We sell classroom equipment to schools from a catalogue. Teachers ask for a small wheeled robot that carries a pupil's phone as its face, eyes and brain, and can turn and tilt it.

1. Volume: 1,000 robots a year.
2. It takes phones 67 to 78 mm wide, 134 to 160 mm tall and 6.5 to 9.5 mm thick, up to 0.2 kg. A pupil puts the phone in without tools or adjustment. The link is Bluetooth, with no cable.
3. It aims the phone at least 140 degrees to either side, and from 75 degrees back to 10 degrees forward of upright. The phone keeps its tilt with the power off.
4. It drives at 0.2 m/s or more on floors and tables, turns on the spot and climbs a 1 in 10 ramp.
5. It notices obstacles ahead and behind, and stops at a table edge in either direction.
6. It shows coloured signals at front and rear.
7. It runs 4 hours on a charge and charges from the 5 V micro USB chargers that schools own.
8. Without the phone it weighs at most 0.8 kg and stores in a bay of 225 x 190 x 110 mm.
9. It survives a hand pressing on its top with 50 N, and pupils pulling the phone holder open with 20 N.
10. A school technician can change the battery and wheels with hand tools, and buy wheels in a hobby shop.
11. Pupils' own accessories fix underneath with M3 screws.
12. It must earn the CE mark.
13. Works cost: 150 euros, with tooling spread over 5,000 robots.
14. We are a small plastics moulding and assembly shop. Our tools are simple two-part ones, and every moving core must earn its place. Assembly is by hand with screwdrivers.

## Design

**What the phone and the pupils ask for**

The worst phone is 160 mm tall and weighs 0.2 kg. With its lower edge 12 mm from a hinge, its centre is 92 mm out. Lying back, it needs 0.2 x 9.81 x 0.092 = 0.18 N m, and the holder makes that about 0.20 N m.

Robot and phone together weigh 0.9 kg. A 1 in 10 ramp then takes 0.9 N, and rolling perhaps 0.4 N more.

The hand is the harder load. Pressing 50 N on the edge of the deck beside the axle, 41 mm out, it puts 50 x (1 + 41/73)/2 = 39 N on one wheel. With the robot's own weight I design for 42 N.

**Three points on the floor**

Four wheels would scrub when the robot turns on the spot. I use two driven wheels 146 mm apart and a 12 mm steel ball 102 mm behind their axle. The battery, 50 x 80 x 10 mm, lies low in the belly, 46 mm behind the axle.

That also helps against nodding over. With the phone lying back and the head turned 160 degrees, the tallest phone's centre is 64 mm ahead of the axle. The 0.7 kg body must then have its centre at least 0.2 x 64/0.7 = 18 mm behind it.

**Wheels that do not hang on their gearboxes**

A wheel straight on a gearmotor's 3 mm shaft is cheapest, but every knock would go into the gearbox. Instead each wheel has its own steel axle in two 4 x 9 x 4 mm ball bearings, 25 mm apart. The wheel's middle is 28 mm outside the outer bearing, so 42 N bends the 4 mm seat to 42 x 28 x 32/(π x 4³) = 187 MPa, under half the steel's yield. The outer bearing pushes up with 42 x 53/25 = 89 N, so its cap has a screw on each side.

An 11-tooth brass pinion drives a 17-tooth acetal gear, both of module 1. The 150:1 motor gives 0.10 N m, which becomes 0.10 x 17/11 x 0.9 = 0.14 N m at the wheel, or 4.3 N at the tyre. Two wheels have over six times what the ramp takes. Top speed is 0.25 m/s.

**A neck with wires through it**

A motor on the pan axis would block the way of the tilt motor's wires and carry the head on its shaft. I stand the motor 40.3 mm ahead of the axis, where its pinion drives a 69-tooth gear under the turntable. The gear's hub turns in a ring of 27 mm bore, and the wires hang through it. They may twist but not wind up, so a peg and a lug limit the pan to a little over 160 degrees each way.

A phone lying back tips the head with 0.20 N m. The weight of head and phone, 3 N, acting at the thrust face's 17.4 mm edge, resists only 0.05 N m. An acetal retainer under the ring takes the rest.

The motor is the wheels' 150:1 type, which gives 0.56 N m here. That is far more than the pan needs, but one motor type for three axes serves the cost aim.

**Tilt that stays put**

A 1000:1 gearmotor in the hinge line would hold the full 0.20 N m in its small gears. I lay it under the turntable, where an 11-tooth pinion drives a 27-tooth sector on the holder. The gearbox then holds 0.20 x 11/27 = 0.08 N m, and its friction should keep the phone up without current. The motor's current is limited to 0.125 A, about 0.2 N m at a gearbox that may carry 0.44 N m.

The holder folds back onto a pad of the turntable, and two tabs stop it 20 degrees forward. Pan and tilt find their zero on their stops at each start; the controller then keeps 5 degrees off the tilt's stops.

**One grip for every phone**

A single moving jaw would leave a narrow phone up to 5.5 mm off centre. Two levers, linked by a tooth in a fork, open alike. Their stops let the pads stand from 64 to 82 mm apart.

One spring pushes their tails apart with about 50 N, 6.8 mm from the pivots. The pads are 74.5 mm from them, so each presses with 50 x 6.8/74.5 = 4.6 N, less friction. Lobes below and fingers above hold the phone front to back in a 9.8 mm gap.

A 20 N pull at a lever's tip, 78 mm above its root, puts 20 x 78 x 6/(9.2 x 4.2²) = 58 MPa there. ABS yields near 40 MPa, so the levers are glass-filled nylon, which bears about 100 MPa even when moist.

**Seeing the edge in time**

Eight infrared sensors stand in the bumper, five at the nose and three at the tail. Four look level and four look 45 degrees down. Those at the nose see the floor 71 mm ahead of the axle, and those at the tail 47 mm behind the ball. At 0.25 m/s that leaves 0.28 s and 0.19 s to stop.

**Shells for simple tools**

Printing needs no tools, but 1,000 sets a year would tie up many machines for hours per shell. Eighteen moulds spread over 5,000 robots suit the volume and the cost aim better. The body splits into a chassis, an upper shell and a belly cover, all ABS, with 2.7 mm walls in the shell and the belly. Only the upper shell's tool has a slide, for the USB window. Both hinge cheeks are the same piece.

The white shell is hollowed to half its wall over seven lamps, so that they glow through without lenses.

**Power and wiring**

The 3.7 V, 5 Ah pack holds 18.5 Wh. At an estimated 4 W that is 4.6 hours. A step-up converter makes 7 V for the motors and a second converter 3.3 V for the logic. With every motor held, a nearly empty cell gives 6.1 A, so the pack is a 7.5 A type behind a 7 A fuse. Motor leads run in forks under the chassis floor, and flat leads join the sensors to the main board.

**Putting it together and taking it apart**

Axles, motors and sensor boards drop into the chassis from above. The drive cover, with the pan motor, closes over the wheel drives; then come the lamp board, main board and upper shell. The finished head goes through the ring, and the retainer is screwed on from below. The belly cover follows with the battery, then the wheels.

Four screws open the belly, where a finger reaches the battery plug and the tilt motor's plug. Each wheel comes off its standard 12 mm hexagon with one M4 screw.

**Check against the brief**

- Phones: met for width, thickness and height, since the holder is open above; the hold on a 0.2 kg phone is to be tested. Bluetooth comes from a ready-made module on the main board, whose other circuits are not drawn.
- Aim: met, 160 degrees each way, and 85 degrees back to 15 forward inside the controller's margin. Holding without power is to be tested, since spur gears are not self-locking.
- Drive: met by calculation, 0.25 m/s and 8.7 N against 1.3 N on the ramp. Its wheels, driven opposite ways, turn it on the spot. Standing and braking with the phone laid out over the nose are to be tested.
- Obstacles and edges: seen at both ends; stopping is to be tested. Missed at a slant: driven more than about 60 degrees off square to an edge, a tyre can reach it before a sensor does. Nothing looks sideways. The robot could then fall off a table onto a pupil, so before release floor sensors must also watch ahead of and behind each tyre, out to its outer edge. What is to carry them has still to be worked out, since the body ends 29 mm inside the tyres' outer edges. The model still lacks these sensors.
- Signals: five lamps in front, two behind; how well they show through 1.35 mm of ABS is to be tested.
- Run time: 4.6 hours on the estimated load, to be tested. Charging at 1 A from a 5 V micro USB charger takes over 5 hours; the socket is not drawn yet.
- Mass and storage: met, 0.70 kg and about 200 x 172 mm. Height is 90 mm folded onto the stop, or 98 mm if left 5 degrees off it.
- Hand loads: axle and levers met by calculation; the moulded seats and pivots are to be tested. Missed on a half-tilted holder: 50 N on its upper end, 90 mm out, makes 4.5 N m at the hinge, and the tilt gearbox bears 0.44 x 27/11 = 1.1 N m there. Before release the tilt needs a slip clutch that gives way above the motor's own 0.2 x 27/11 = 0.5 N m and below 1.1 N m, to be tested with 50 N on the half-tilted holder until it lies on its pad. The clutch's place, in the sector or at the pinion, has still to be worked out. The motor's encoder misses a slip, so the tilt must then find its zero again. Folded, the holder pries over its pad, 11 mm from the hinge: the same 50 N lifts the hinge pin with up to 50 x 79/11 = 360 N, until the levers meet the deck 1 mm below. Pin and cheeks must be worked out for that before release.
- Battery, wheels and M3 accessories: met, with four inserts in the belly.
- CE mark: to be tested. Suppressed motors and a protected pack help.
- Cost: not costed. Shared motors, spur gears and a single slide serve it. Parts, labour and the moulds' share must be added up against the 150 euros before release.
- Assembly: missed in part. Besides screwdrivers it takes a hand press for gears and hinge pin, a hot iron for the inserts, retaining compound and a hexagon key. The shop must be asked whether it can add them.

The tilt as drawn has no slip clutch, so forcing the phone by hand loads its gearbox. Some weak spots stay open. The ball's housing clears the floor by only 2.5 mm, which rules out thick carpet; the buyer has yet to say whether schools have it. The pads press 67 to 75 mm above the phone's lower edge and will push any side button there, so they must be moved clear of the buttons on the schools' phones. The narrowest phone, 9 mm narrower than the one drawn, eases the spring by 9 x 6.8/74.5 = 0.8 of its 6.2 mm. Each pad then presses with only 4.6 x 5.4/6.2 = 4.0 N, less friction, and that grip is to be tested.

design.py (build123d, millimetres) builds the pieces and their assembly, and ends with product, the parts list, where each made piece names the folder of its shop programs. Its other words: bodies: what moves as one, the first standing still; joins: how the copies of a body hold; joints: a tree, each at 0 in the pose drawn; after: joints that move first; holds_by: the pair that keeps a setting, or hand, or load; stops: copies that meet at the end of a range; loops: pins that close a linkage; couples: gears, screws, belts and cables; rolls: how it runs on the floor; springs: their two ends; cables: drawn only; order: each copy with the way it comes from, and how far; show: about six seconds of the product at work; comes_out: pulls right out; along: threaded on before the wire is fixed; prop: only held or worked on; yearly: how many are made in a year; spec: the ratings, loads, sizes and flows of such a product; drives: what moves each axis; tools: tool points with their payload; tolerances: datums, sizes and fits that matter, by piece. Part 1 of 3:

FILE: design.py
"""A wheeled base that carries a phone in a pan-tilt holder. The nose is toward -y, the wheel axle lies on y = 0."""
import math
from functools import cache

from build123d import *


# ---- Axes and pose
AXLE_Z, TRACK = 32, 146
PAN_Y, TILT_Z = 22, 77.5
PAN, TILT, WHEEL_TURN = -5, -23, 200  # TILT is counted from upright
PAN_RANGE, TILT_RANGE, LEVER_RANGE = (-160, 160), (-90, 20), (-4.5, 2.5)

# ---- Body: half outlines from nose to tail; insets are (nose, side, tail)
WAIST = [(0, -54), (17.5, -51.2), (33, -43), (45.5, -29.5), (53, -12), (57, 14), (56.5, 38), (53.8, 62), (49, 87), (42.5, 110), (33.5, 128), (18, 141), (0, 145.5)]
LEDGE = [(0, -53.1, 40.5), (17.2, -50.3, 40.6), (32.4, -42.2, 41), (44.7, -29, 42), (51.8, -11.6, 43.5), (55, 14, 46), (54.2, 38, 48.7), (50.6, 61, 52),
         (44.3, 83, 55.5), (36, 101, 58.8), (26, 112.5, 61.2), (13.5, 119, 62.6), (0, 121, 63)]
DECK = [(0, -25), (12, -23.4), (23.5, -18.6), (33.5, -10.5), (41.5, 1), (46.2, 17), (45, 37), (39.5, 58), (32.5, 77), (25.5, 93), (18, 105), (9.5, 111.5), (0, 113.5)]
WAIST_Z, DECK_Z, BELLY_Z = 37, 67, 7.5
LEDGE_WIDTH, LEDGE_RISE = 2.4, 0.7
BAND_TOP, BAND_BOTTOM, BUMPER_TOP, BUMPER_BOTTOM, BUMPER_CREST = 37.5, 24, 32, 18.5, 26
TOP_STEPS, BOTTOM_STEPS, STEP_RUN, SEAM = (-27.5, 121.5), (-27, 117), 3.5, 0.15
WALL, THIN_WALL, RIB, DRAFT, SHUT_OFF = 2.7, 2, 1.6, 0.75, 3.5
BLEND = 0.7  # on the edges that a hand touches
FLOOR = BAND_BOTTOM + WALL
LABEL_Y, LABEL_SIZE, LABEL_DEPTH = 88, (21, 20), 0.4
BUTTON_Y, BUTTON_D, BUTTON_TOP, BUTTON_TRAVEL, DISH_R = 125.5, 6, 60.5, 2, 8  # a dish lets a fingertip follow the whole stroke
SWITCH, SWITCH_HIGH, PLUNGER, PLUNGER_GRIP = 7, 12, (3, 2), 2.6  # 7 x 7 latching push switch
USB_WINDOW = (11.5, 4.5, 3)  # width, depth under and height over the socket's middle: clears the 10.6 wide grip of a micro USB B plug
SHELL_SCREWS, SHELL_SEAT, SHELL_BOSS, CHASSIS_BOSS = [(24, -31), (46.5, 24), (35.3, 98)], 41, 6, 9
BELLY_SCREWS, BELLY_SEAT = [(32.5, 3), (27, 93)], 14
INSERTS = [(12, -22), (34, 40)]  # M3, for accessories
BIG_PILOT, BIG_CLEAR, BIG_POCKET = 2.3, 3.3, 6  # for 2.9 tapping screws
SMALL_PILOT, SMALL_CLEAR, SMALL_POCKET, SMALL_BOSS = 1.7, 2.5, 4.6, 5  # for 2.2 tapping screws

# ---- Gears, all of module 1; only the pinions are shifted
MODULE, PRESSURE_ANGLE, BACKLASH, PINION_SHIFT, FACE = 1, 20, 0.09, 0.3, 5
PINION_TEETH, PAN_TEETH, SECTOR_TEETH = 11, 69, 27
WHEEL_TEETH = 17
WHEEL_CENTRES, PAN_CENTRES, TILT_CENTRES = (MODULE * ((PINION_TEETH + z) / 2 + PINION_SHIFT) for z in (WHEEL_TEETH, PAN_TEETH, SECTOR_TEETH))

# ---- Micro metal gearmotors with encoder
MOTOR_WIDE, MOTOR_FLAT, CAN_LENGTH, ENCODER_LENGTH, GEARBOX_150, GEARBOX_1000 = 12, 10, 15, 5, 9, 12.5
SHAFT_D, SHAFT_FLAT, SHAFT_LENGTH, BUSH_D, FACE_HOLES = 3, 1, 9, 4, 9
SHOULDER, PINION_SEAT, COLLAR_D = 1, 2, 5  # from the gearbox face to the end of the flat and to the teeth; a collar fills the way between

# ---- Wheel drives: stations along the axle from the centre plane
WHEEL_MOTOR_X, GEAR_X, GEAR_END, BEARING_X = 16.5, 10, 16, (18, 43)
AXLE_D, AXLE_BARREL, AXLE_FLAT, AXLE_END, AXLE_FLAT_LENGTH = 4, 5, 1.2, 66, 8
BEARING_D, BEARING_WIDTH, END_PLAY = 9, 4, 0.2  # 684
COUPLER_X, COUPLER_LENGTH, COUPLER_D, HEX_FLATS, HEX_LENGTH, SET_SCREW_AT = 57.5, 18, 11.5, 12, 6, 4.5  # the 12 mm hexagon of model car wheels
TYRE_R, TYRE_WIDTH, TYRE_WALL, TREAD_DEPTH, TREAD_BLOCKS, GROOVE = 32, 26, 2.6, 0.8, 22, 1
RIM_SEAT, RIM_LIP, RIM_LIP_WIDTH, RIM_WINDOW, SPOKES, HUB_WEB = (25.3, 25.7), 26.4, 1.5, 19, 5, 2
HUB_Z = COUPLER_X + COUPLER_LENGTH - TRACK / 2
COVER_Z = AXLE_Z + MOTOR_FLAT / 2
COVER_SCREWS, HUMP = [(32, -5.4), (32, -23.8)], (18.5, -26.5, 6)
CAP_SCREWS, CAP_Z = [(46, -7.6), (46, 7.6)], COVER_Z - THIN_WALL  # one each side of the outer bearing, sunk to pass under the main board
AXLE_NOTCH = 5

# ---- Pan
TABLE_R, TABLE_GAP, TABLE_SKIRT = 41.5, 0.7, 3.5
RING_R, RING_STEP_R, RING_BORE_R, RING_Z, THRUST_Z, SLEEVE_Z = 24, 17.5, 13.5, 46.5, 49, 43.5
PEG_R, PEG_D, SKIRT_Z = 21.3, 3.4, 42.5
RING_SCREWS = [(14.4, PAN_Y + 14.4)]  # hold the rear of the ring down on two posts
PAN_GEAR_Z, CUP_R, RETAINER_R, RUNNING_PLAY = 57, 25, 15.5, 0.2
TABLE_SCREWS, RETAINER_SCREWS, SPIGOT = [(20, -20), (20, 20)], [(0, -9.5), (0, 9.5)], 0.6  # SPIGOT: how deep a boss stands in its recess
PAN_MOTOR_Y, PAN_MOTOR_Z, MOUNT_PLATE = PAN_Y - PAN_CENTRES, 54, 1.4
MOUNT_SCREWS = [(-11.5, PAN_MOTOR_Y), (11.5, PAN_MOTOR_Y), (0, PAN_MOTOR_Y + 10)]
MOUNT_PEG_X, MOUNT_PEG_D = 15.4, 2

# ---- Tilt and holder: the holder's origin is on the hinge, its back toward +y
CHEEK_INNER, CHEEK_OUTER, CHEEK_FOOT, CHEEK_CROWN, CHEEK_WALL = (23, 24.6), (37.5, 33.3), 13.5, 5.2, 1.6
CHEEK_SCREWS, POST_X = [(30, -7.6), (30, 7.6)], (26.6, 29)
GUIDE_Y, GUIDE_D, GUIDE_HIGH, GUIDE_PLAY = 3.7, 2.6, 5, 0.35  # two round ribs on each cheek, beside the pin's slot, guide the foot sideways
SECTOR_X, SECTOR_BOX, SECTOR_WINDOW = (15, 19.5), (-8.6, 3.5), (13.3, 20.3, 12.5)
TILT_MOTOR_X, TILT_MOTOR_Z = SECTOR_X[0] - PINION_SEAT, TILT_Z - TILT_CENTRES
PIN_D, PIN_LENGTH, PIN_WALL = 3, 60, (12.6, 17.2)  # one pin right through the foot, which holds it beside the sector and from this x to its far end
STOP_X, STOP_R, TROUGH = 20.3, 12.1, 0.8  # the tabs under both ends of the foot, which run in slots of the turntable and pass over the tilt pinion's teeth
STOP_PLAY = 1.3  # beside a tab, so that it finds its slot wherever the foot lies between the cheeks
FOOT_HALF, FOOT_FRONT, FOOT_R, FOOT_TOP, CHIN = 22, -12, 10, 11.5, -2.3
LIP_BACK, LEDGE_Z, LOBE_X, LOBE_R = -9.8, 12, 15, 7
PLATE, PLATE_TOP, PLATE_HALF, OVAL_Z, OVAL = 3.2, 58.5, 19, 39, (10, 11.5)
PIVOT, PIVOT_D, EYE_R, EYE_BACK, PIVOT_SEAT, FOOT_SCREW_Z = (18, 8.5), 4.6, 4, 6.2, 8.2, -5
HUB_TOE, HUB_TOP, HUB_SLOPE, HUB_BLEND, HUB_PLAY = 11.2, 18, 55, 4, 0.75  # the hub that carries a lever's load round its eye to the tail
HUB_CORE, HUB_CORE_D, HUB_CORE_END = (19.2, 14.2), 1.8, 5.5  # a pocket from the front keeps the hub from sinking
LEVER_LINE = [(19.8, 10), (20.4, 19), (23.6, 27.5), (30.5, 36.5), (37.8, 45.5), (42.6, 55.5), (44, 66), (43.3, 77), (43.7, 86), (46, 94.8)]
LEVER_FRONT = [(0.3, 48), (0, 55), (-1.8, 62), (-6.5, 70), (-10.3, 80), (-12.5, 87)]
LEVER_FRONT_WAYS = ((0, 1), (-0.3, 1))
LEVER_BACK, LEVER_TOP, LEVER_THICK = 9.5, 96, (4.2, 3.3)  # thick: at the root and at the tip
FRONT_FINGER, REAR_FINGER, FINGER_R = ((44.8, 90.3), (36.3, 92.8)), ((43.3, 72.5), (33.5, 72.5)), 4.7
REAR_FINGER_R, REAR_PAD_X = 4.3, 41.1
GRIP_PAD, GRIP_AT = (8, 3), (-4.5, 83)  # a rubber pad bears on each side of the phone
RAMP, FINGER_SLOT = [(38.6, 87.3), (38.6, 87.8), (44.1, 95.5), (45, 95), (43.5, 87.3)], [(40.6, 88.6), (44.3, 88.6), (44.8, 94.2)]
TAIL_X, TAIL_BACK, SPRING_AT = (8.3, 11.4), 7, (4.8, 1.7)
TAIL_FRONT = [(1.9, 1.9), (0.3, 3.2)]  # the tails step back round the hinge pin
ARM_Z, ARM_HALF, ARM_DEPTH, TOOTH_D, ARM_STOP_X = 5.8, 2.1, 4.4, 2.2, 5  # the arms that link the levers by a tooth in a fork
SPRING_D, SPRING_WIRE, SPRING_COILS, SPRING_FREE = 6, 1, 10, 22.8  # 50 N on the tails, 4 N at each pad
PHONE = (75.9, 8.9, 152.9)
DISPLAY = (68.5, 121.8)
GRIP_X = PHONE[0] / 2 + GRIP_PAD[1] - 0.03

# ---- Boards, supply and caster
BOARD_Z, BOARD, SMALL_BOARD = 39.5, 1.6, 1
BOARD_TOP, BELLY_FLOOR = BOARD_Z + BOARD, BELLY_Z + WALL
BOARD_SCREWS = [(45.8, 34), (10.7, 130)]
BOARD_FORK = [(11, 50), (26, 35), (26, 2), (49.5, 2)]
BOARD_LEFT, BOARD_RIGHT = [(49.5, 50), (45.5, 82), (42.3, 92)], [(49.5, 37.5), (47.3, 39.5), (41.8, 87), (42.3, 92)]
BOARD_TAIL = [(36.6, 111), (11.8, 135.1), (5.4, 137.2), (4.8, 138.3)]
SENSOR_BOARD, SENSOR_TONGUE, SENSOR_Z = (10, 1.6, 8.5), (4.2, 3.6), 30.4  # width, and height over and under the sensor; width and length of the tongue under it
SENSOR_WINDOW, FLOOR_SENSOR, FLOOR_SILL = (4.8, 28.8), (1.7, 30), 26.8  # a sensor that looks down reaches into its window, over a lower sill
SENSORS = [(0, -50.2, 180, 0), (25, -43.8, 209, 45), (35.6, -35.3, 226, 0), (0, 141.3, 0, 0), (28, 127.4, -47, 45)]  # x, y, heading, look down
LAMP_BOARD = [(10.5, -12), (15, -6), (15, 6), (5, 13.8)]
LAMP_AT, LAMP_SLOPE, LAMP_RING_R, LAMP_RAMP_X, HOLLOW_R = (-36.4, 49.1), 45, 10.3, 8.5, 11
FRONT_PLUGS = [(31.5, 6), (-31.5, 6), (39, 14), (44, 6), (-44, 6)]  # flat leads: middle sensor, then the inner and the outer pair
TAIL_PLUGS, LAMP_PLUGS = [(26.5, 91), (26.5, 106), (17, 106)], [(32, 22), (-33, 22)]
MOTOR_PLUGS, BATTERY_PLUG = [(-43.2 + 1.4 * k, 45.5 + 11.7 * k) for k in range(4)], (6.5, 111)
LAMP_SOCKET, SENSOR_SOCKET, LAMPS, REAR_LAMP = (12, 0), (0, -5.9), 5, (33.3, 107.8)
BATTERY, BATTERY_Y, PAD = (50, 80, 10), 46, (40, 30)
RADIO, RADIO_Y = (18, 25.5, 3.1), 64  # Bluetooth module, on the main board behind the pan ring
TILT_PAIR, TILT_PAIR_AT = (9.5, 12, 4), (-33, 66)  # the mated plugs in the tilt lead, under the floor
LOOM, FORK_HIGH, HEAD_FORK = 2.7, 6, (-9, 14)  # a motor's lead and the forks that hold it
CROSS_FORKS, SIDE_FORKS, TILT_FORK = [(22, -10), (-22, -10), (-22, -14.7)], [(-31 - 4.7 * k, 18) for k in range(3)], (TILT_PAIR_AT[0], 53)
LEAD_WAYS = [((-35.7, 38), (13, 8)), ((-34, 83), (12, 6)), ((BATTERY_PLUG[0], 108), (22, 17))]  # openings in the floor, which pass the plugs
CASTER_Y, BALL_D, CASTER_FOOT = 102, 12, 2.5
CASTER_SCREW_X, CASTER_SEAT, SOCKET_R = 14, 11.4, 7.8


# ---- Modelling aids
def both(points):
    """The points and their mirror images across the centre plane."""
    return [(side * x, *rest) for x, *rest in points for side in ((1, -1) if x else (1,))]


def boss(points, d, tip, root, plane=Plane.XY, draft=DRAFT):
    """Round bosses or cored pockets: d across at the tip, with draft toward the root."""
    with BuildPart() as bosses:
        with BuildSketch(plane.offset(root)):
            with Locations(*points):
                Circle(d / 2 + abs(tip - root) * math.tan(math.radians(draft)))
        extrude(amount=tip - root, taper=draft)
    return bosses.part


def pilots(points, d, mouth, floor, plane=Plane.XY, draft=0.6):
    """Cored holes for tapping screws: d across at 4 from the mouth."""
    return boss(points, d + 2 * (4 - abs(floor - mouth)) * math.tan(math.radians(draft)), floor, mouth, plane, draft)


def rib(xs, ys, tip, root, plane=Plane.XY, draft=DRAFT, radius=0):
    """A rib, block or cored pocket: xs by ys at the root, with draft toward the tip."""
    with BuildPart() as block:
        with BuildSketch(plane.offset(root)) as outline:
            with Locations((sum(xs) / 2, sum(ys) / 2)):
                Rectangle(abs(xs[1] - xs[0]), abs(ys[1] - ys[0]))
            if radius:
                fillet(outline.vertices(), radius)
        extrude(amount=tip - root, taper=draft)
    return block.part


def across(points, xs):
    """An outline of (y, z) points drawn out along x."""
    with BuildPart() as prism:
        with BuildSketch(Plane.YZ.offset(xs[0])):
            Polygon(*points, align=None)
        extrude(amount=xs[1] - xs[0], dir=(1, 0, 0))
    return prism.part


def saddle(y, z, d, xs, way=1, draft=1.2):
    """A half-round seat along x that opens upward (or downward) with draft."""
    mouth = d / 2 + 14 * math.tan(math.radians(draft))
    with BuildPart() as seat:
        with BuildSketch(Plane.YZ.offset(xs[0])):
            with BuildLine():
                CenterArc((y, z), d / 2, 0, -180 * way)
                Polyline((y + d / 2, z), (y + mouth, z + 14 * way), (y - mouth, z + 14 * way), (y - d / 2, z))
            make_face()
        extrude(amount=xs[1] - xs[0], dir=(1, 0, 0))
    return seat.part


def wire_fork():
    """Stands on z = 0 across a lead that runs along y, 2.5 under the tips; the lead is pressed in."""
    half = LOOM / 2 + THIN_WALL
    return rib((-half, half), (-RIB / 2, RIB / 2), FORK_HIGH, -0.5) - Rot(Z=90) * saddle(0, FORK_HIGH - 2.5, LOOM, (-RIB, RIB), draft=DRAFT)


def and_mirror(*shapes):
    return [s for shape in shapes for s in (shape, shape.mirror(Plane.YZ))]


def polar(r, degrees):
    return r * math.cos(math.radians(degrees)), r * math.sin(math.radians(degrees))


def gear_outline(teeth, shift=0, first=0):
    """An involute gear with the middle of a tooth at the angle first."""
    pitch, alpha = MODULE * teeth / 2, math.radians(PRESSURE_ANGLE)
    base, tip, root = pitch * math.cos(alpha), pitch + MODULE * (1 + shift), pitch - MODULE * (1.25 - shift)
    involute = lambda a: math.tan(a) - a
    thick = MODULE * (math.pi / 2 + 2 * shift * math.tan(alpha)) - BACKLASH
    half = lambda r: math.degrees(thick / (2 * pitch) + involute(alpha) - involute(math.acos(min(base / r, 1))))
    low = max(base, root)
    radii, step = (low, (low + tip) / 2, tip), 360 / teeth
    with BuildSketch() as gear:
        with BuildLine():
            for k in range(teeth):
                at = first + k * step
                for side in (-1, 1):
                    ThreePointArc(*(polar(r, at + side * half(r)) for r in radii))
                    if low > root:
                        Line(polar(root, at + side * half(low)), polar(low, at + side * half(low)))
                Line(polar(tip, at - half(tip)), polar(tip, at + half(tip)))
                Line(polar(root, at + half(low)), polar(root, at + step - half(low)))
        make_face()
    return gear.sketch


def in_mesh(tooth, toward, teeth):
    """The angle of a pinion's tooth, if its wheel has a tooth at the angle tooth and the pinion lies in the direction toward."""
    return toward + 180 + 180 / PINION_TEETH - (tooth - toward) * teeth / PINION_TEETH


def flatted(d, flat):
    """A shaft's section with its flat toward +x."""
    with BuildSketch() as section:
        Circle(d / 2)
        with Locations((flat + d / 2, 0)):
            Rectangle(d, d, mode=Mode.SUBTRACT)
    return section.sketch


def outward(outline, k):
    """The unit vector in plan that points out of a half outline at its point k."""
    before = outline[k - 1] if k else (-outline[1][0], outline[1][1])
    after = outline[k + 1] if k < len(outline) - 1 else (-outline[-2][0], outline[-2][1])
    return Vector(after[1] - before[1], before[0] - after[0]).normalized()


def inset(outline, by, z=None, rise=0):
    """A half outline drawn in by one size, or by (nose, side, tail), at height z or so much over its own."""
    nose, side, tail = by if isinstance(by, tuple) else (by, by, by)
    points = []
    for k, point in enumerate(outline):
        turn = math.cos(math.pi * k / (len(outline) - 1))
        size = side + ((nose if turn > 0 else tail) - side) * turn ** 2
        points.append(Vector(point[0], point[1], point[2] + rise if z is None else z) - outward(outline, k) * size)
    return points


def normals(lower, upper):
    """The outward normals of the flank between two half outlines."""
    middle = [tuple((a + b) / 2) for a, b in zip(lower, upper)]
    return [Vector(0, 0, 1).cross(outward(middle, k)).cross(b - a).normalized() for k, (a, b) in enumerate(zip(lower, upper))]


def crown(lower, upper, share):
    """The outline half way up a flank that swells by a share of its height."""
    return [(a + b) / 2 + n * ((b - a).length * share) for a, b, n in zip(lower, upper, normals(lower, upper))]


def lining(outlines, wall):
    """The outlines between the first and the last, one wall further in."""
    flanks = [normals(a, b) for a, b in zip(outlines, outlines[1:])]
    return [[p - (m + n) * (wall / (1 + m.dot(n))) for p, m, n in zip(outline, below, above)] for outline, below, above in zip(outlines[1:], flanks, flanks[1:])]


def hoop(half):
    """A closed spline through a half outline and its mirror image, in lengths of three spans."""
    points = [*half, *(Vector(-p.X, p.Y, p.Z) for p in half[-2:0:-1])]
    ring, ends = Edge.make_spline(points, periodic=True, parameters=list(range(len(points) + 1))), [0.0, *points[3::3], 1.0]
    return Wire([ring.trim(start, end) for start, end in zip(ends, ends[1:])])


def skin(outlines, blends):
    """A solid lofted through half outlines from the bottom up; each corner between them is rounded over its blend."""
    faces, start = [], hoop(outlines[0])
    caps = [Face(start), Face(hoop(outlines[-1]))]
    for below, corner, above, blend in zip(outlines, outlines[1:], outlines[2:], blends):
        legs = [min(blend, 0.45 * (a - c).length, 0.45 * (b - c).length) for a, c, b in zip(below, corner, above)]
        first, last = ([c + (p - c).normalized() * leg for p, c, leg in zip(side, corner, legs)] for side in (below, above))
        middle = [(a + b + c * 2) / 4 for a, c, b in zip(first, corner, last)]
        faces += Shell.make_loft([start, hoop(first)], ruled=True).faces() + Shell.make_loft([hoop(first), hoop(middle), hoop(last)]).faces()
        start = hoop(last)
    faces += Shell.make_loft([start, hoop(outlines[-1])], ruled=True).faces()
    return Solid(Shell(faces + caps))


def hollowed(body, room, end):
    """A body less its room, open at the bottom (end 0) or at the top (end -1)."""
    lids = [solid.faces().filter_by(GeomType.PLANE).sort_by(Axis.Z)[end] for solid in (body, room)]
    walls = [face for solid, lid in zip((body, room), lids) for face in solid.faces() if face != lid]
    return Solid(Shell(walls + Shell.make_loft([lid.outer_wire() for lid in lids], ruled=True).faces()))


def under(line):
    """All that lies below a line of (y, z) points, right across the robot."""
    with BuildPart() as block:
        with BuildSketch(Plane.YZ):
            Polygon((-150, -60), (240, -60), (240, line[-1][1]), *line[::-1], (-150, line[0][1]), align=None)
        extrude(amount=150, both=True)
    return block.part


def seam(steps, high, low, lift=0, down_to=None):
    """A seam of the band: high along the sides, low round nose and tail."""
    end = low if down_to is None else down_to
    run = STEP_RUN * (high - end) / (high - low)
    return under([(steps[0] - run, end + lift), (steps[0], high + lift), (steps[1], high + lift), (steps[1] + run, end + lift)])


@cache
def shell_body(wall=0):
    """The upper shell's outer body, or the room so far inside it."""
    waist, ledge, foot, deck = inset(WAIST, 0, WAIST_Z), inset(LEDGE, 0), inset(LEDGE, LEDGE_WIDTH, rise=LEDGE_RISE), inset(DECK, 0, DECK_Z)
    outlines = [inset(WAIST, 1.2, BUMPER_TOP - 1), waist, crown(waist, ledge, 0.035), ledge, foot, crown(foot, deck, 0.055), deck, inset(DECK, 6, DECK_Z)]
    if wall:
        outlines = [inset(WAIST, wall - 0.15, BUMPER_TOP - 2), inset(WAIST, wall, WAIST_Z - 1), *lining(outlines, wall)[1:], inset(DECK, 6, DECK_Z - wall)]
    return skin(outlines, [2.5, 20, 1.2, 0.8, 20, 1.8])


@cache
def belly_body(wall=0):
    """The belly cover's outer body, or the room so far inside it."""
    top, foot = inset(WAIST, (3.7, 2.4, 6.5), BAND_BOTTOM + 1), inset(WAIST, (14.5, 13.5, 18), BELLY_Z)
    outlines = [inset(WAIST, 23, BELLY_Z), foot, crown(foot, top, 0.04), top]
    if wall:
        outlines = [inset(WAIST, 23, BELLY_Z + wall), *lining(outlines, wall), inset(WAIST, tuple(by + 1.1 * wall for by in (3.3, 2, 6.1)), BAND_BOTTOM + 2)]
    return skin(outlines, [3.5, 20])


@cache
def chassis_room(more=0):
    """The room inside the chassis, or that room grown into the wall."""
    levels = (((7, 7.6, 7.4), BUMPER_BOTTOM - 2), ((4, 4.6, 5.2), BAND_BOTTOM + 1), ((3.6, 2.3, 4.5), BAND_TOP + 2))
    tub = skin([inset(WAIST, tuple(by - more for by in sizes), z) for sizes, z in levels], [4])
    steps = (BOTTOM_STEPS[0] - (WALL - more) / 2, BOTTOM_STEPS[1] + (WALL - more) / 2)
    return tub - seam(steps, BAND_BOTTOM, BUMPER_BOTTOM, WALL - more)


def sensor_places():
    """For each infrared sensor: its place on the inside of the bumper, with +y looking out, and how far it looks down."""
    return [(Pos(side * x, y) * Rot(Z=side * heading), down) for x, y, heading, down in SENSORS for side in ((1, -1) if x else (1,))]


def sensor_board_place(down):
    """The sensor board in its seat: the sensor is at the board's origin and looks along the board's +z."""
    return (Pos(0, *FLOOR_SENSOR) if down else Pos(0, -1.2, SENSOR_Z)) * Rot(X=-down) * Rot(Z=180) * Rot(X=90) * Pos(Z=-SMALL_BOARD)


LAMP_OUTLINE = [*LAMP_BOARD, *((-x, y) for x, y in LAMP_BOARD[::-1])]
LAMP_PLACE = Pos(0, *LAMP_AT) * Rot(X=LAMP_SLOPE) * Pos(Z=-SMALL_BOARD)
BACKWARD = Plane.XZ  # sketches of the holder: x and height; an offset goes toward the front


# ---- Body
def button_dish(more=0):
    return Pos(0, BUTTON_Y, BUTTON_TOP - BUTTON_TRAVEL - 0.1 + DISH_R) * Rot(X=90) * Solid.make_sphere(DISH_R + more)


def sensor_keepers(down):
    """Ribs of the upper shell that keep a sensor board in its seat: one over a level board, two with fingers on the back of one that looks down."""
    rim, root = BUMPER_TOP + SEAM, BUMPER_TOP + 14
    if not down:
        return [rib((-0.8, 0.8), (-2.2, 4), rim, root)], []
    low, high = ((sensor_board_place(down) * Pos(0, y, -0.1)).position for y in (-SENSOR_BOARD[2], -SENSOR_TONGUE[1]))
    over_board = across([(low.Y, low.Z), (high.Y, high.Z), (high.Y + 0.2, BAND_TOP + 1), (low.Y, BAND_TOP + 1)], (-SENSOR_BOARD[0], SENSOR_BOARD[0]))
    xs, ys = (SENSOR_BOARD[0] / 2 - 1.7, SENSOR_BOARD[0] / 2 + 0.1), (-4, 4)
    return and_mirror(rib(xs, ys, rim, root)), and_mirror(rib(xs, ys, low.Z, root) & over_board)


def lamp_room(way):
    """The lamp board with a little play, and all that lies in front of it (way 1) or behind it (-1)."""
    with BuildPart() as room:
        with BuildSketch(Plane(LAMP_PLACE).offset(0 if way > 0 else SMALL_BOARD + 0.1)):
            Polygon(*LAMP_OUTLINE, align=None)
            offset(amount=0.1, kind=Kind.INTERSECTION)
        extrude(amount=10 * way)
    return room.part


def lamp_hollows():
    """Over each lamp a hollow leaves half the wall, so that the light comes through."""
    beams = [LAMP_PLACE * Pos(*polar(LAMP_RING_R, 90 + k * 360 / LAMPS)) for k in range(LAMPS)]
    beams = [Axis(place.position, place.z_axis.direction) for place in beams] + [Axis((x, y, BOARD_TOP), (x / 75, 0.1, 1)) for x, y in both([REAR_LAMP])]
    spots = [max(shell_body().find_intersection_points(beam), key=lambda hit: hit[0].Z) for beam in beams]
    return [Plane(spot - normal * (WALL / 2 + HOLLOW_R), z_dir=normal) * Solid.make_sphere(HOLLOW_R, angle1=40) for spot, normal in spots]


@cache
def make_upper_shell():
    keepers = [(place, *sensor_keepers(down)) for place, down in sensor_places()]
    edge = (LAMP_PLACE * Pos(0, LAMP_BOARD[-1][1] - 2.7, 0)).position
    with BuildPart() as fittings:
        add(boss(both(SHELL_SCREWS), SHELL_BOSS, SHELL_SEAT, DECK_Z))
        add(pilots(both(SHELL_SCREWS), BIG_PILOT, SHELL_SEAT, DECK_Z), mode=Mode.SUBTRACT)
        add([place * keeper for place, ribs, _ in keepers for keeper in ribs])
        add(and_mirror(rib((LAMP_RAMP_X - 0.9, LAMP_RAMP_X + 0.9), (edge.Y - 3, edge.Y + 2), edge.Z - 0.6, DECK_Z) - lamp_room(-1)))  # notched over the lamp board's upper edge
        add(button_dish(THIN_WALL))
    with BuildPart() as room:
        add([shell_body(WALL), *lamp_hollows()])
        add(fittings.part, mode=Mode.SUBTRACT)
    with BuildPart() as shell:
        add(hollowed(shell_body(), room.part, 0))
        add(seam(TOP_STEPS, BAND_TOP, BUMPER_TOP, SEAM), mode=Mode.SUBTRACT)
        with BuildSketch(Plane.XY.offset(DECK_Z + 1)):  # turntable opening
            with Locations((0, PAN_Y)):
                Circle(TABLE_R + TABLE_GAP)
        extrude(amount=-WALL - 2, mode=Mode.SUBTRACT)
        with BuildSketch(Plane.XY.offset(DECK_Z - LABEL_DEPTH)):  # recess for the label
            with Locations((0, LABEL_Y)):
                Ellipse(*LABEL_SIZE)
        extrude(amount=1, mode=Mode.SUBTRACT)
        add([button_dish(), boss([(0, BUTTON_Y)], BUTTON_D + 1, BUTTON_TOP - 12, DECK_Z), usb_window()], mode=Mode.SUBTRACT)
        add([place * finger for place, _, fingers in keepers for finger in fingers])
    return shell.part


def usb_window(reach=150):
    middle, (wide, down, up) = BOARD_TOP + 1.3, USB_WINDOW
    grow = (reach - 140) * math.tan(math.radians(DRAFT))
    return rib((-wide / 2 - grow, wide / 2 + grow), (middle - down - grow, middle + up + grow), -133.5, -reach, BACKWARD, radius=1.2 + grow)


def sensor_seat(down):
    """A block for the slot of a level sensor board, or two ramps with a toe for one that looks down; +y is outward, from the bumper's inner face."""
    wide, _, below = SENSOR_BOARD
    with BuildPart() as seat:
        if down:
            place = sensor_board_place(down)
            toe, heel, top = ((place * Pos(0, y, z)).position for y, z in ((-below - 0.05, -0.5), (-below - 0.05, SMALL_BOARD), (0, SMALL_BOARD)))
            for side in (1, -1):
                add(rib((side * (wide / 2 - RIB), side * wide / 2), (toe.Y - 2.4, 1.5), top.Z, BUMPER_BOTTOM))
            add(across([(toe.Y - 3, toe.Z), (toe.Y, toe.Z), (heel.Y, heel.Z), (top.Y + 1, top.Z + 1), (toe.Y - 3, top.Z + 1)], (-wide, wide)), mode=Mode.SUBTRACT)
        else:
            add(rib((-wide / 2 - RIB, wide / 2 + RIB), (-3.7, 1.5), SENSOR_Z - SENSOR_TONGUE[1] + 0.4, BUMPER_BOTTOM))
        add(across([(-10, BUMPER_BOTTOM + 1.5), (-0.5, BUMPER_BOTTOM + 1.5), (0.5, BUMPER_CREST), (0.5, BUMPER_TOP - 0.2), (-10, BUMPER_TOP - 0.2)], (-wide, wide)), mode=Mode.INTERSECT)
    return seat.part


def sensor_room(down):
    """A sensor's window in the bumper; for a level board also its slot, which is open behind for the socket."""
    (wide, _, below), half, top = SENSOR_BOARD, SENSOR_WINDOW[0] / 2, BUMPER_TOP + 1
    with BuildPart() as room:
        add(rib((-half, half), (-1.5, 7), FLOOR_SILL if down else SENSOR_WINDOW[1], top))
        if not down:
            add(rib((-wide / 2 - 0.3, wide / 2 + 0.3), (-2.4, -1), SENSOR_Z - below, top, draft=0.6))
            add(rib((-wide / 2 + 0.8, wide / 2 - 0.8), (-4.2, -1.5), SENSOR_Z - below, top))
    return room.part


def drive_cradle():
    """Seats for the left wheel's motor and its two bearings."""
    y, root, half = -WHEEL_CENTRES, FLOOR - 0.5, MOTOR_WIDE / 2 + 0.05
    motor, bearing = (y - half - THIN_WALL, y + half + THIN_WALL), (-BEARING_D / 2 - THIN_WALL, BEARING_D / 2 + THIN_WALL)
    gearbox_end, outer_end = WHEEL_MOTOR_X + GEARBOX_150 + 0.1, BEARING_X[1] + BEARING_WIDTH
    seats = [(motor, (WHEEL_MOTOR_X - RIB, WHEEL_MOTOR_X - 0.05), y, COLLAR_D + 0.6),  # in front of the gearbox
             (motor, (gearbox_end, gearbox_end + RIB), y, 2 * half),  # behind it: round, so that the gearbox's corners stop on it
             (motor, (gearbox_end + 10, gearbox_end + 10 + RIB), y, 2 * half),
             (bearing, (BEARING_X[0] - RIB, BEARING_X[0] - END_PLAY / 2), 0, BEARING_D - 1.6),
             (bearing, (outer_end + END_PLAY / 2, outer_end + RIB), 0, BEARING_D - 1.6),
             (bearing, (BEARING_X[0] - 1, BEARING_X[0] + BEARING_WIDTH), 0, BEARING_D + 0.05),
             (bearing, (BEARING_X[1], outer_end + 1), 0, BEARING_D + 0.05)]
    with BuildPart() as cradle:
        for ys, xs, centre, d in seats:
            add(rib(xs, ys, CAP_Z if xs[0] >= BEARING_X[1] else COVER_Z, root) - saddle(centre, AXLE_Z, d, (xs[0] - 1, xs[1] + 1)))
        for ys in ((motor[0], y - half), (y + half, motor[1])):
            add(rib((WHEEL_MOTOR_X - 1, gearbox_end + 1), ys, COVER_Z, root))
        add(rib((WHEEL_MOTOR_X - 1, gearbox_end + 11), (y - 2, y + 2), AXLE_Z - MOTOR_FLAT / 2, root))
    return cradle.part


def lamp_ramp():
    """The lamp board lies on two ramps, with its lower corners in their toes."""
    toe, top = ((LAMP_PLACE * Pos(0, y, z)).position for y, z in ((LAMP_BOARD[0][1] - 0.1, SMALL_BOARD), (4, 0)))
    with BuildPart() as ramp:
        add(rib((LAMP_RAMP_X - 1.1, LAMP_RAMP_X + 1.1), (toe.Y + 0.5, top.Y), top.Z, BUMPER_BOTTOM + 1, draft=0.6))
        add(rib((LAMP_RAMP_X - 1.1, LAMP_BOARD[0][0] + 2.6), (toe.Y - 1, toe.Y + 2.4), toe.Z + 0.4, BUMPER_BOTTOM + 1, draft=0.6))
        add(lamp_room(1), mode=Mode.SUBTRACT)
    return ramp.part


def lead_holders():
    """Under the floor: the forks of the motors' leads, and a pocket into which the tilt lead's plugs are pressed."""
    (x, y), (wide, long, high) = TILT_PAIR_AT, TILT_PAIR
    forks = [Pos(*at, BAND_BOTTOM) * Rot(Z=turn) * Rot(Y=180) * wire_fork() for points, turn in ((CROSS_FORKS, 90), ([*SIDE_FORKS, TILT_FORK], 0)) for at in points]
    with BuildPart() as pocket:
        add(rib((-wide / 2 - RIB, wide / 2 + RIB), (-long / 2 - RIB, long / 2 + RIB), -high, 0.5, draft=0.6))
        add(rib((-wide / 2, wide / 2), (-long / 2, long / 2), 0.5, -high, draft=0.6), mode=Mode.SUBTRACT)
        add(rib((-LOOM, LOOM), (-long, long), 0.5, -high, draft=0.6), mode=Mode.SUBTRACT)
    return [*forks, Pos(x, y, BAND_BOTTOM) * pocket.part]


def axle_notch(reach=60):
    return saddle(0, AXLE_Z, AXLE_NOTCH, (BEARING_X[1] + BEARING_WIDTH + 3, reach), draft=SHUT_OFF)


@cache
def make_chassis():
    band = skin([inset(WAIST, 5.2, BUMPER_BOTTOM - 1), inset(WAIST, 2, BAND_BOTTOM + 1), inset(WAIST, 0, BAND_TOP + 1)], [6])
    bumper = skin([inset(WAIST, (3.2, 5.6, 4.6), BUMPER_BOTTOM - 1), inset(WAIST, (-0.8, 1.5, 0.6), BUMPER_CREST), inset(WAIST, (1.5, 2.4, 2.2), BUMPER_TOP + 1)], [6])
    sides, bottom = seam(TOP_STEPS, BAND_TOP, BUMPER_TOP, down_to=0), seam(BOTTOM_STEPS, BAND_BOTTOM, BUMPER_BOTTOM)
    with BuildPart() as fittings:
        add(boss(both(SHELL_SCREWS), CHASSIS_BOSS, SHELL_SEAT + 0.8, BUMPER_BOTTOM + 1))
        add(boss(both(BOARD_SCREWS), SMALL_BOSS, BOARD_Z, BUMPER_BOTTOM + 1))
        add(boss(both(COVER_SCREWS), SMALL_BOSS - 0.4, COVER_Z, FLOOR - 1))
        add(boss(both(CAP_SCREWS), SMALL_BOSS - 0.4, CAP_Z, FLOOR - 1))
        add(boss(both(RING_SCREWS), SMALL_BOSS - 0.4, SKIRT_Z, FLOOR - 1))
        add(and_mirror(drive_cradle(), lamp_ramp()))
        add(and_mirror(*(rib((x, x + 8), (y - RIB / 2, y + RIB / 2), BUMPER_TOP + 1, FLOOR - 0.5) for x, y in SHELL_SCREWS[1:])))
        add([place * sensor_seat(down) for place, down in sensor_places()])
    with BuildPart() as chassis:
        add(band & sides)
        add(bumper - sides)
        add(seam(TOP_STEPS, BAND_TOP, BUMPER_TOP), mode=Mode.INTERSECT)
        add(chassis_room(), mode=Mode.SUBTRACT)
        add(fittings.part)
        add(bottom, mode=Mode.SUBTRACT)
        add([boss(both(BELLY_SCREWS), BIG_POCKET, BELLY_SEAT, BAND_BOTTOM + 0.5), *lead_holders()])
        # sensor windows and the notches for the axles
        add([place * sensor_room(down) for place, down in sensor_places()], mode=Mode.SUBTRACT)
        add(and_mirror(axle_notch()), mode=Mode.SUBTRACT)
        # floor openings: under the pan ring, for the gears, the motors' plugs and the pan motor
        with BuildSketch(Plane.XY.offset(BAND_BOTTOM - 1)):
            with Locations((0, PAN_Y)):
                Circle(RETAINER_R + 1)
            with Locations(*both([(12, -6.5)])):
                RectangleRounded(5.6, 30, 1)
            with Locations(*both([(WHEEL_MOTOR_X + GEARBOX_150 + CAN_LENGTH + 0.2, -WHEEL_CENTRES)])):
                RectangleRounded(6, 11, 1.5)
            with Locations((0, PAN_MOTOR_Y - 1.2)):
                RectangleRounded(14, 14.6, 1.5)
            for centre, size in LEAD_WAYS:
                with Locations(centre):
                    RectangleRounded(*size, 1.5)
        extrude(amount=WALL + 2, mode=Mode.SUBTRACT)
        # screws of the upper shell go in from below; its bosses seat in shallow recesses
        add(boss(both(SHELL_SCREWS), BIG_POCKET, SHELL_SEAT - WALL, BUMPER_BOTTOM - 1), mode=Mode.SUBTRACT)
        add(boss(both(SHELL_SCREWS), SHELL_BOSS + 0.3, SHELL_SEAT, SHELL_SEAT + 1, draft=15), mode=Mode.SUBTRACT)
        with Locations(*((x, y, SHELL_SEAT) for x, y in both(SHELL_SCREWS))):
            Hole(BIG_CLEAR / 2, WALL + 1)
        small = ((BOARD_SCREWS, BOARD_Z), (COVER_SCREWS, COVER_Z), (CAP_SCREWS, CAP_Z), (RING_SCREWS, SKIRT_Z))
        add([*(pilots(both(points), SMALL_PILOT, mouth, mouth - 7) for points, mouth in small), pilots(both(BELLY_SCREWS), BIG_PILOT, BELLY_SEAT, BAND_BOTTOM - 0.5)], mode=Mode.SUBTRACT)
    return chassis.part


@cache
def make_belly_cover():
    floor, (wide, long, _) = BELLY_FLOOR, BATTERY
    with BuildPart() as belly:
        add(hollowed(belly_body(), belly_body(WALL), -1))
        add(seam((BOTTOM_STEPS[0] + SEAM, BOTTOM_STEPS[1] - SEAM), BAND_BOTTOM, BUMPER_BOTTOM, -SEAM), mode=Mode.INTERSECT)
        # screw wells, which take the chassis' bosses in a shallow recess
        add(boss(both(BELLY_SCREWS), BIG_POCKET + 3.4, BELLY_SEAT + 1, floor - 1))
        add(boss(both(BELLY_SCREWS), BIG_POCKET + 0.3, BELLY_SEAT, BELLY_SEAT + 1.2, draft=15), mode=Mode.SUBTRACT)
        add(boss(both(BELLY_SCREWS), BIG_POCKET, BELLY_SEAT - THIN_WALL, BELLY_Z - 1), mode=Mode.SUBTRACT)
        add(boss(both([(CASTER_SCREW_X, CASTER_Y)]), SMALL_POCKET + 3.4, CASTER_SEAT, floor - 1))
        add(boss(both([(CASTER_SCREW_X, CASTER_Y)]), SMALL_POCKET, CASTER_SEAT - THIN_WALL, BELLY_Z - 1), mode=Mode.SUBTRACT)
        add(boss(both(INSERTS), 8, floor + 3, floor - 1))
        # battery bay
        add(and_mirror(rib((wide / 2 + 0.4, wide / 2 + 0.4 + RIB), (BATTERY_Y - 30, BATTERY_Y + 30), floor + 7, floor - 1)))
        for way in (1, -1):
            add(rib((-15, 15), (BATTERY_Y + way * (long / 2 + 0.4), BATTERY_Y + way * (long / 2 + 0.4 + RIB)), floor + 7, floor - 1))
        # the caster's housing, whose mouth is narrower than the ball
        with BuildSketch(Plane.XZ.offset(-CASTER_Y)):
            Polygon((0, CASTER_FOOT), (SOCKET_R + 1.5, CASTER_FOOT), (SOCKET_R + 3.4, BELLY_Z + 1), (0, BELLY_Z + 1), align=None)
        revolve(axis=Axis((0, CASTER_Y, 0), (0, 0, 1)))
        with BuildSketch(Plane.XZ.offset(-CASTER_Y)):
            Polygon((0, 0), (BALL_D / 2 - 0.6, 0), (BALL_D / 2 - 0.6, CASTER_FOOT + 0.6), (BALL_D / 2 + 0.2, CASTER_FOOT + THIN_WALL),
                    (SOCKET_R + 0.1, CASTER_FOOT + THIN_WALL), (SOCKET_R + 0.3, floor + 1), (0, floor + 1), align=None)
        revolve(axis=Axis((0, CASTER_Y, 0), (0, 0, 1)), mode=Mode.SUBTRACT)
        with BuildSketch(Plane.XY.offset(BELLY_Z - 1)):
            for points, d in ((BELLY_SCREWS, BIG_CLEAR), (INSERTS, 4), ([(CASTER_SCREW_X, CASTER_Y)], SMALL_CLEAR)):
                with Locations(*both(points)):
                    Circle(d / 2)
        extrude(amount=10, mode=Mode.SUBTRACT)
    return belly.part


@cache
def make_caster_socket():
    floor, r, low = CASTER_SEAT, BALL_D / 2 + 0.1, CASTER_FOOT + THIN_WALL + 0.3
    with BuildPart() as socket:
        with BuildSketch(Plane.XZ):
            Polygon((0, low), (SOCKET_R - 0.15, low), (SOCKET_R, floor), (SOCKET_R - 0.8, floor + THIN_WALL), (4, BALL_D + THIN_WALL), (0, BALL_D + THIN_WALL), align=None)
        revolve()
        with BuildSketch(Plane.XY.offset(floor)):
            SlotCenterToCenter(2 * CASTER_SCREW_X, 8)
        extrude(amount=THIN_WALL)
        add(boss(both([(CASTER_SCREW_X, 0)]), SMALL_BOSS, floor + 5.5, floor + 1))
        with BuildSketch(Plane.XZ):
            with BuildLine():
                CenterArc((0, BALL_D - r), r, 0, 90)
                Polyline((0, BALL_D), (0, 0), (r + 0.3, 0), (r, BALL_D - r))
            make_face()
        revolve(mode=Mode.SUBTRACT)
        with Locations(*both([(CASTER_SCREW_X, 0, floor)])):
            Hole(SMALL_PILOT / 2)
    return socket.part


@cache
def make_power_button():
    seat = BOARD_TOP + SWITCH_HIGH - BUTTON_TOP
    foot = seat - PLUNGER_GRIP
    with BuildPart() as button:
        add(boss([(0, 0)], BUTTON_D - 0.2, 0, foot))
        fillet(button.edges().sort_by(Axis.Z)[-1], 2.2)
        add(rib((-BUTTON_D / 2 - 1.7, BUTTON_D / 2 + 1.7), (-1.2, 1.2), foot + 2.2, foot))  # ears that keep it under the shell
        with BuildSketch(Plane.XY.offset(seat)):  # takes the 2 x 3 plunger of a 7 mm push switch
            Rectangle(*(size - 0.06 for size in PLUNGER))
        extrude(amount=-PLUNGER_GRIP, mode=Mode.SUBTRACT)
        add(boss([(0, 0)], 1.7, -1.8, seat - 0.1), mode=Mode.SUBTRACT)
    return button.part


# ---- Wheel drives
COVER_SEATS = [(x, y, seat) for points, seat in ((COVER_SCREWS, COVER_Z), (CAP_SCREWS, CAP_Z), (RING_SCREWS, SKIRT_Z)) for x, y in both(points)]


def cover_tab():
    """The tab of the drive cover that closes the band over the left axle."""
    x = BEARING_X[1] + BEARING_WIDTH + 3
    with BuildPart() as tab:
        with BuildSketch(Plane.XZ):
            Polygon((x - 1, COVER_Z), (x - 0.6, AXLE_Z + 2.6), (x + 5.1, AXLE_Z + 2.6), (x + 5.5, BAND_TOP - 0.1), (x + 1.6, BAND_TOP - 0.1),
                    (x + 1.2, COVER_Z + THIN_WALL), (x - 1, COVER_Z + THIN_WALL), align=None)
        extrude(amount=AXLE_NOTCH / 2 - 0.1, both=True)
    return tab.part


def bearing_cap():
    """The cap over the left outer bearing, which takes the wheel's load from the floor to its two screws."""
    x, y = CAP_SCREWS[1]
    with BuildPart() as cap:
        with BuildSketch(Plane.XY.offset(COVER_Z)) as outline:
            with Locations((x, 0)):
                SlotCenterToCenter(2 * y, 7, rotation=90)
            with Locations((BEARING_X[1] - 0.5, 0)):
                Rectangle(3, BEARING_D + 3)
        extrude(amount=THIN_WALL)
        extrude(outline.sketch, amount=CAP_Z - COVER_Z, taper=DRAFT)
        add(saddle(0, AXLE_Z, BEARING_D + 0.02, (BEARING_X[1] - 0.3, BEARING_X[1] + BEARING_WIDTH + 0.3), way=-1), mode=Mode.SUBTRACT)
    return cap.part


@cache
def make_drive_cover():
    half, front, back = HUMP
    with BuildPart() as cover:
        with BuildSketch(Plane.XY.offset(COVER_Z)):
            right = [(36, front), (44.5, -19), (50, -5), (50, back)]
            Polygon(*right, *((-x, y) for x, y in right[::-1]), align=None)
            with Locations(*both(SHELL_SCREWS[:1])):
                Circle(CHASSIS_BOSS / 2 + 0.7, mode=Mode.SUBTRACT)
        extrude(amount=THIN_WALL)
        add(and_mirror(cover_tab(), bearing_cap()))
        add(and_mirror(rib((BEARING_X[0] + 0.5, BEARING_X[0] + BEARING_WIDTH - 0.5), (-2.5, 2.5), AXLE_Z + BEARING_D / 2 + 0.03, COVER_Z + 0.5)))  # pads over the inner bearings
        add(rib((-half, half), (front, back + 0.4), RING_Z, COVER_Z))
        add(rib((-half + THIN_WALL, half - THIN_WALL), (front + THIN_WALL, back + 5), RING_Z - THIN_WALL, COVER_Z - 1), mode=Mode.SUBTRACT)
        add(boss(MOUNT_SCREWS, SMALL_BOSS - 0.4, RING_Z - 5.5, RING_Z - 1))
        with BuildSketch(Plane.XY.offset(RING_Z)):  # pegs that locate the pan motor's mount
            with Locations(*both([(MOUNT_PEG_X, PAN_MOTOR_Y)])):
                Circle(MOUNT_PEG_D / 2 - 0.02)
        extrude(amount=RIB)
        chamfer(cover.edges().group_by(Axis.Z)[-1], 0.4)
        with BuildSketch(Plane.XZ.offset(-PAN_Y)):  # the pan ring: journal, thrust face and skirt
            Polygon((RING_BORE_R, SLEEVE_Z), (RING_BORE_R + 1.8, SLEEVE_Z), (RING_BORE_R + 1.9, RING_Z - THIN_WALL), (RING_R - 1.9, RING_Z - THIN_WALL), (RING_R - 1.8, SKIRT_Z),
                    (RING_R, SKIRT_Z), (RING_R - 0.15, RING_Z), (RING_STEP_R, RING_Z), (RING_STEP_R - 0.1, THRUST_Z), (RING_BORE_R + 0.5, THRUST_Z), (RING_BORE_R + 0.07, THRUST_Z - 0.5), align=None)
        revolve(axis=Axis((0, PAN_Y, 0), (0, 0, 1)))
        add(boss([(0, PAN_Y + PEG_R)], PEG_D, THRUST_Z - 0.3, RING_Z - 1))  # the pan's end stop
        add(boss(both(RING_SCREWS), SMALL_POCKET + 2.2, SKIRT_Z, RING_Z - 1))
        with BuildSketch(Plane.XY.offset(RING_Z + 1)):
            with Locations((0, PAN_MOTOR_Y)):
                Rectangle(MOTOR_WIDE + 0.8, MOTOR_FLAT + 0.8)
        extrude(amount=-THIN_WALL - 1.5, mode=Mode.SUBTRACT)
        with Locations(*((x, y, RING_Z) for x, y in MOUNT_SCREWS)):
            Hole(SMALL_PILOT / 2, 6)
        for points, seat in ((CAP_SCREWS, CAP_Z), (RING_SCREWS, SKIRT_Z)):
            add(boss(both(points), SMALL_POCKET, seat + THIN_WALL, seat + 2 * THIN_WALL + 0.1), mode=Mode.SUBTRACT)
        with Locations(*((x, y, seat + THIN_WALL) for x, y, seat in COVER_SEATS)):
            Hole(SMALL_CLEAR / 2, THIN_WALL)
    return cover.part


@cache
def make_pan_pinion():
    """From the end of the shaft's flat, on which its collar stops."""
    collar = PAN_GEAR_Z - PAN_MOTOR_Z - SHOULDER
    with BuildPart() as pinion:
        extrude(Pos(Z=collar) * gear_outline(PINION_TEETH, PINION_SHIFT), amount=FACE, dir=(0, 0, 1))
        add(boss([(0, 0)], COLLAR_D, 0, collar))
        extrude(flatted(SHAFT_D - 0.03, SHAFT_FLAT - 0.015), amount=collar + FACE, mode=Mode.SUBTRACT)
        add(boss([(0, 0)], SHAFT_D - 0.5, 0.3, -0.1, draft=40), mode=Mode.SUBTRACT)
    return pinion.part


BRASS_BORE, BRASS_FLAT, BRASS_LEAD_IN, COLLAR = SHAFT_D + 0.04, SHAFT_FLAT + 0.02, 0.1, PINION_SEAT - SHOULDER

@cache
def make_brass_pinion():
    """For the wheels and the tilt, from the end of the shaft's flat, on which its collar stops"""
    with BuildPart() as pinion:
        extrude(Pos(Z=COLLAR) * gear_outline(PINION_TEETH, PINION_SHIFT), amount=FACE, dir=(0, 0, 1))
        Cylinder(COLLAR_D / 2, COLLAR, align=(Align.CENTER, Align.CENTER, Align.MIN))
        extrude(flatted(BRASS_BORE, BRASS_FLAT), amount=COLLAR + FACE, mode=Mode.SUBTRACT)
        Cone(BRASS_BORE / 2 + BRASS_LEAD_IN, 0, BRASS_BORE / 2 + BRASS_LEAD_IN, align=(Align.CENTER, Align.CENTER, Align.MIN), mode=Mode.SUBTRACT)
    return pinion.part


@cache
def make_wheel_gear():
    face, length = FACE - 0.5, GEAR_END - GEAR_X
    with BuildPart() as gear:
        extrude(gear_outline(WHEEL_TEETH), amount=face, dir=(0, 0, 1))
        add(boss([(0, 0)], 11.4, 2, face + 1), mode=Mode.SUBTRACT)
        add(boss([(0, 0)], 7, length, 1))
        extrude(flatted(AXLE_D - 0.08, AXLE_FLAT - 0.04), amount=length, mode=Mode.SUBTRACT)
        add(boss([(0, 0)], AXLE_D, length - 0.4, length + 0.1, draft=40), mode=Mode.SUBTRACT)
    return gear.part


AXLE_START, AXLE_CHAMFER, CENTRE_HOLE = GEAR_X - 0.5, 0.4, 1.2
AXLE_SHOULDERS = (BEARING_X[0] + BEARING_WIDTH, BEARING_X[1])


@cache
def make_axle():
    """Along z, at its stations from the centre plane."""
    with BuildPart() as axle:
        with BuildSketch(Plane.XY.offset(AXLE_START)):
            Circle(AXLE_D / 2)
        extrude(amount=AXLE_END - AXLE_START)
        chamfer(axle.edges().filter_by(GeomType.CIRCLE), AXLE_CHAMFER)
        with BuildSketch(Plane.XY.offset(AXLE_SHOULDERS[0])):
            Circle(AXLE_BARREL / 2)
        extrude(amount=AXLE_SHOULDERS[1] - AXLE_SHOULDERS[0])
        for start, end in ((AXLE_START, GEAR_END), (AXLE_END - AXLE_FLAT_LENGTH, AXLE_END)):  # flats for gear and set screw
            with BuildSketch(Plane.XY.offset(start)):
                with Locations((AXLE_FLAT + 1, 0)):
                    Rectangle(2, AXLE_D)
            extrude(amount=end - start, mode=Mode.SUBTRACT)
        with BuildSketch(Plane.XZ):  # 60 degree centre holes
            for end, inward in ((AXLE_START, 1), (AXLE_END, -1)):
                Polygon(*[(0, end), (CENTRE_HOLE * math.tan(math.radians(30)), end), (0, end + inward * CENTRE_HOLE)][::inward], align=None)
        revolve(mode=Mode.SUBTRACT)
    return axle.part


COUPLER_BORE, COUPLER_THREAD, COUPLER_CHAMFER, HEX_CHAMFER = AXLE_END - COUPLER_X + 0.5, 7.5, 0.5, 1.2


@cache
def make_coupler():
    with BuildPart() as coupler:
        with BuildSketch():
            RegularPolygon(HEX_FLATS / 2, 6, major_radius=False, rotation=30)
        extrude(amount=COUPLER_LENGTH)
        with BuildSketch(Plane.XZ):
            corner, c = HEX_FLATS / 2 + 1, COUPLER_CHAMFER
            Polygon((AXLE_D / 2 + 0.3, 0), (COUPLER_D / 2 - c, 0), (COUPLER_D / 2, c), (COUPLER_D / 2, COUPLER_LENGTH - HEX_LENGTH), (corner, COUPLER_LENGTH - HEX_LENGTH),
                    (corner, COUPLER_LENGTH - HEX_CHAMFER), (corner - HEX_CHAMFER, COUPLER_LENGTH), (2, COUPLER_LENGTH), (2, COUPLER_LENGTH - COUPLER_THREAD),  # M4 for the wheel screw
                    (1.65, COUPLER_LENGTH - COUPLER_THREAD), (1.65, COUPLER_BORE), (AXLE_D / 2 + 0.01, COUPLER_BORE), (AXLE_D / 2 + 0.01, 0.3), align=None)
        revolve(mode=Mode.INTERSECT)
        with BuildSketch(Plane.YZ):  # M3 for the set screw
            with Locations((0, SET_SCREW_AT)):
                Circle(1.5)
        extrude(amount=COUPLER_D, mode=Mode.SUBTRACT)
    return coupler.part


@cache
def make_rim():
    """Along z, from the wheel's middle plane; +z is outboard."""
    side, lip = TYRE_WIDTH / 2, TYRE_WIDTH / 2 - RIM_LIP_WIDTH
    with BuildPart() as rim:
        with BuildSketch(Plane.XZ):
            Polygon((RIM_SEAT[0], -side + 0.3), (RIM_SEAT[1], lip), (RIM_LIP, lip), (RIM_LIP - 0.1, side - 0.4), (RIM_LIP - 0.5, side), (24.4, side), (23.8, side - 3), (23.1, side - 3.3),
                    (22.4, HUB_Z + 3.2), (RIM_WINDOW + 0.2, HUB_Z + 1.6), (RIM_WINDOW, HUB_Z), (23.3, HUB_Z), (23.7, -side + 0.3), align=None)
        revolve()
        with BuildSketch(Plane.XY.offset(HUB_Z)) as star:
            with PolarLocations(0, SPOKES):
                Polygon((0, -4.8), (RIM_WINDOW + 3.5, -3.2), (RIM_WINDOW + 3.5, 3.2), (0, 4.8), align=None)
            fillet(star.vertices().filter_by(lambda v: math.hypot(v.X, v.Y) < RIM_WINDOW), 3.5)
        spokes = extrude(amount=3.6, taper=8, mode=Mode.PRIVATE)
        add(spokes.fillet(1.2, spokes.faces().sort_by(Axis.Z)[-1].edges()))
        add(boss([(0, 0)], HEX_FLATS + 5, HUB_Z - 5, HUB_Z + 0.5))
        with BuildSketch(Plane.XY.offset(HUB_Z - 5)):
            RegularPolygon(HEX_FLATS / 2 + 0.12, 6, major_radius=False, rotation=30)
        extrude(amount=5, taper=DRAFT, mode=Mode.SUBTRACT)
        add(boss([(0, 0)], 9, HUB_Z + HUB_WEB, HUB_Z + 5, draft=10), mode=Mode.SUBTRACT)
        Hole(2.15)
    return rim.part


@cache
def make_tyre():
    side, lip, floor = TYRE_WIDTH / 2, TYRE_WIDTH / 2 - RIM_LIP_WIDTH, TYRE_R - TYRE_WALL
    bead = lambda z: RIM_SEAT[0] + (RIM_SEAT[1] - RIM_SEAT[0]) * (z + side - 0.3) / (lip + side - 0.3) + 0.03

    def crown_line(r):
        return [(r - 3, -side), (r - 1.4, -side + 0.8), (r - 0.5, -side + 3), (r, 0), (r - 0.5, side - 3), (r - 1.4, side - 0.8), (r - 3, side)]

    with BuildPart() as tyre:
        with BuildSketch(Plane.XZ):
            with BuildLine():
                line, inner = crown_line(TYRE_R), side - TYRE_WALL
                for k in (0, 2, 4):
                    ThreePointArc(*line[k:k + 3])
                Polyline(line[-1], (RIM_LIP + 0.1, side - 0.3), (RIM_LIP + 0.1, lip), (bead(lip), lip), (bead(inner - 1), inner - 1), (floor - 0.5, inner - 0.4), (floor, 0),
                         (floor - 0.5, -inner), (bead(-inner), -inner), (bead(-side + 0.5), -side + 0.5), line[0])
            make_face()
        revolve()
        with BuildPart(mode=Mode.PRIVATE) as grooves:  # chevrons in the middle, cross grooves on the shoulders, three rings between
            with BuildSketch(Plane.YZ.offset(TYRE_R - 4)):
                for way in (1, -1):
                    line = [(0, 0), (4.5, 6.5 * way), (5.5, (side + 1) * way)]
                    Polygon(*[(y - GROOVE * 0.6, z) for y, z in line][::way], *[(y + GROOVE * 0.6, z) for y, z in line[::-1]][::way], align=None)
            groove = extrude(amount=6, dir=(1, 0, 0), mode=Mode.PRIVATE)
            with PolarLocations(0, TREAD_BLOCKS):
                add(groove)
            with BuildSketch(Plane.XZ):
                with Locations(*((TYRE_R, z) for z in (-6.8, 0, 6.8))):
                    Rectangle(4, GROOVE)
            revolve()
            with BuildSketch(Plane.XZ):
                r = TYRE_R - TREAD_DEPTH
                Polygon((0, -side - 2), (r - 2, -side - 2), (r - 2, -side + 0.2), (r - 0.4, -side + 3), (r, -3), (r, 3), (r - 0.4, side - 3), (r - 2, side - 0.2), (r - 2, side + 2), (0, side + 2), align=None)
            revolve(mode=Mode.SUBTRACT)
        add(grooves.part, mode=Mode.SUBTRACT)
    return tyre.part


# ---- Pan
@cache
def make_pan_motor_mount():
    wide, flat, top = MOTOR_WIDE / 2 + 0.15, MOTOR_FLAT / 2 + 0.15, PAN_MOTOR_Z + MOUNT_PLATE
    ears = [(x, y - PAN_MOTOR_Y) for x, y in MOUNT_SCREWS]
    with BuildPart() as mount:
        with BuildSketch(Plane.XY.offset(RING_Z)):
            SlotCenterToCenter(2 * MOUNT_PEG_X - 2, 7)
            SlotCenterPoint((0, ears[2][1] / 2), ears[2], 6)
        extrude(amount=RIB)
        add(rib((-wide - 2.2, wide + 2.2), (-flat - RIB, flat + RIB), top, RING_Z, radius=1.5))
        add(rib((-wide, wide), (-flat, flat), PAN_MOTOR_Z, RING_Z), mode=Mode.SUBTRACT)
        with Locations((0, 0, top)):
            CounterBoreHole(BUSH_D / 2 + 0.05, COLLAR_D / 2 + 0.25, MOUNT_PLATE - SHOULDER + 0.15)
            with Locations(*both([(MOUNT_PEG_X, 0)])):
                Hole(MOUNT_PEG_D / 2 + 0.03)
            with Locations(*both([(FACE_HOLES / 2, 0)])):
                Hole(0.9)
            with Locations(*ears):
                Hole(SMALL_CLEAR / 2)
    return mount.part
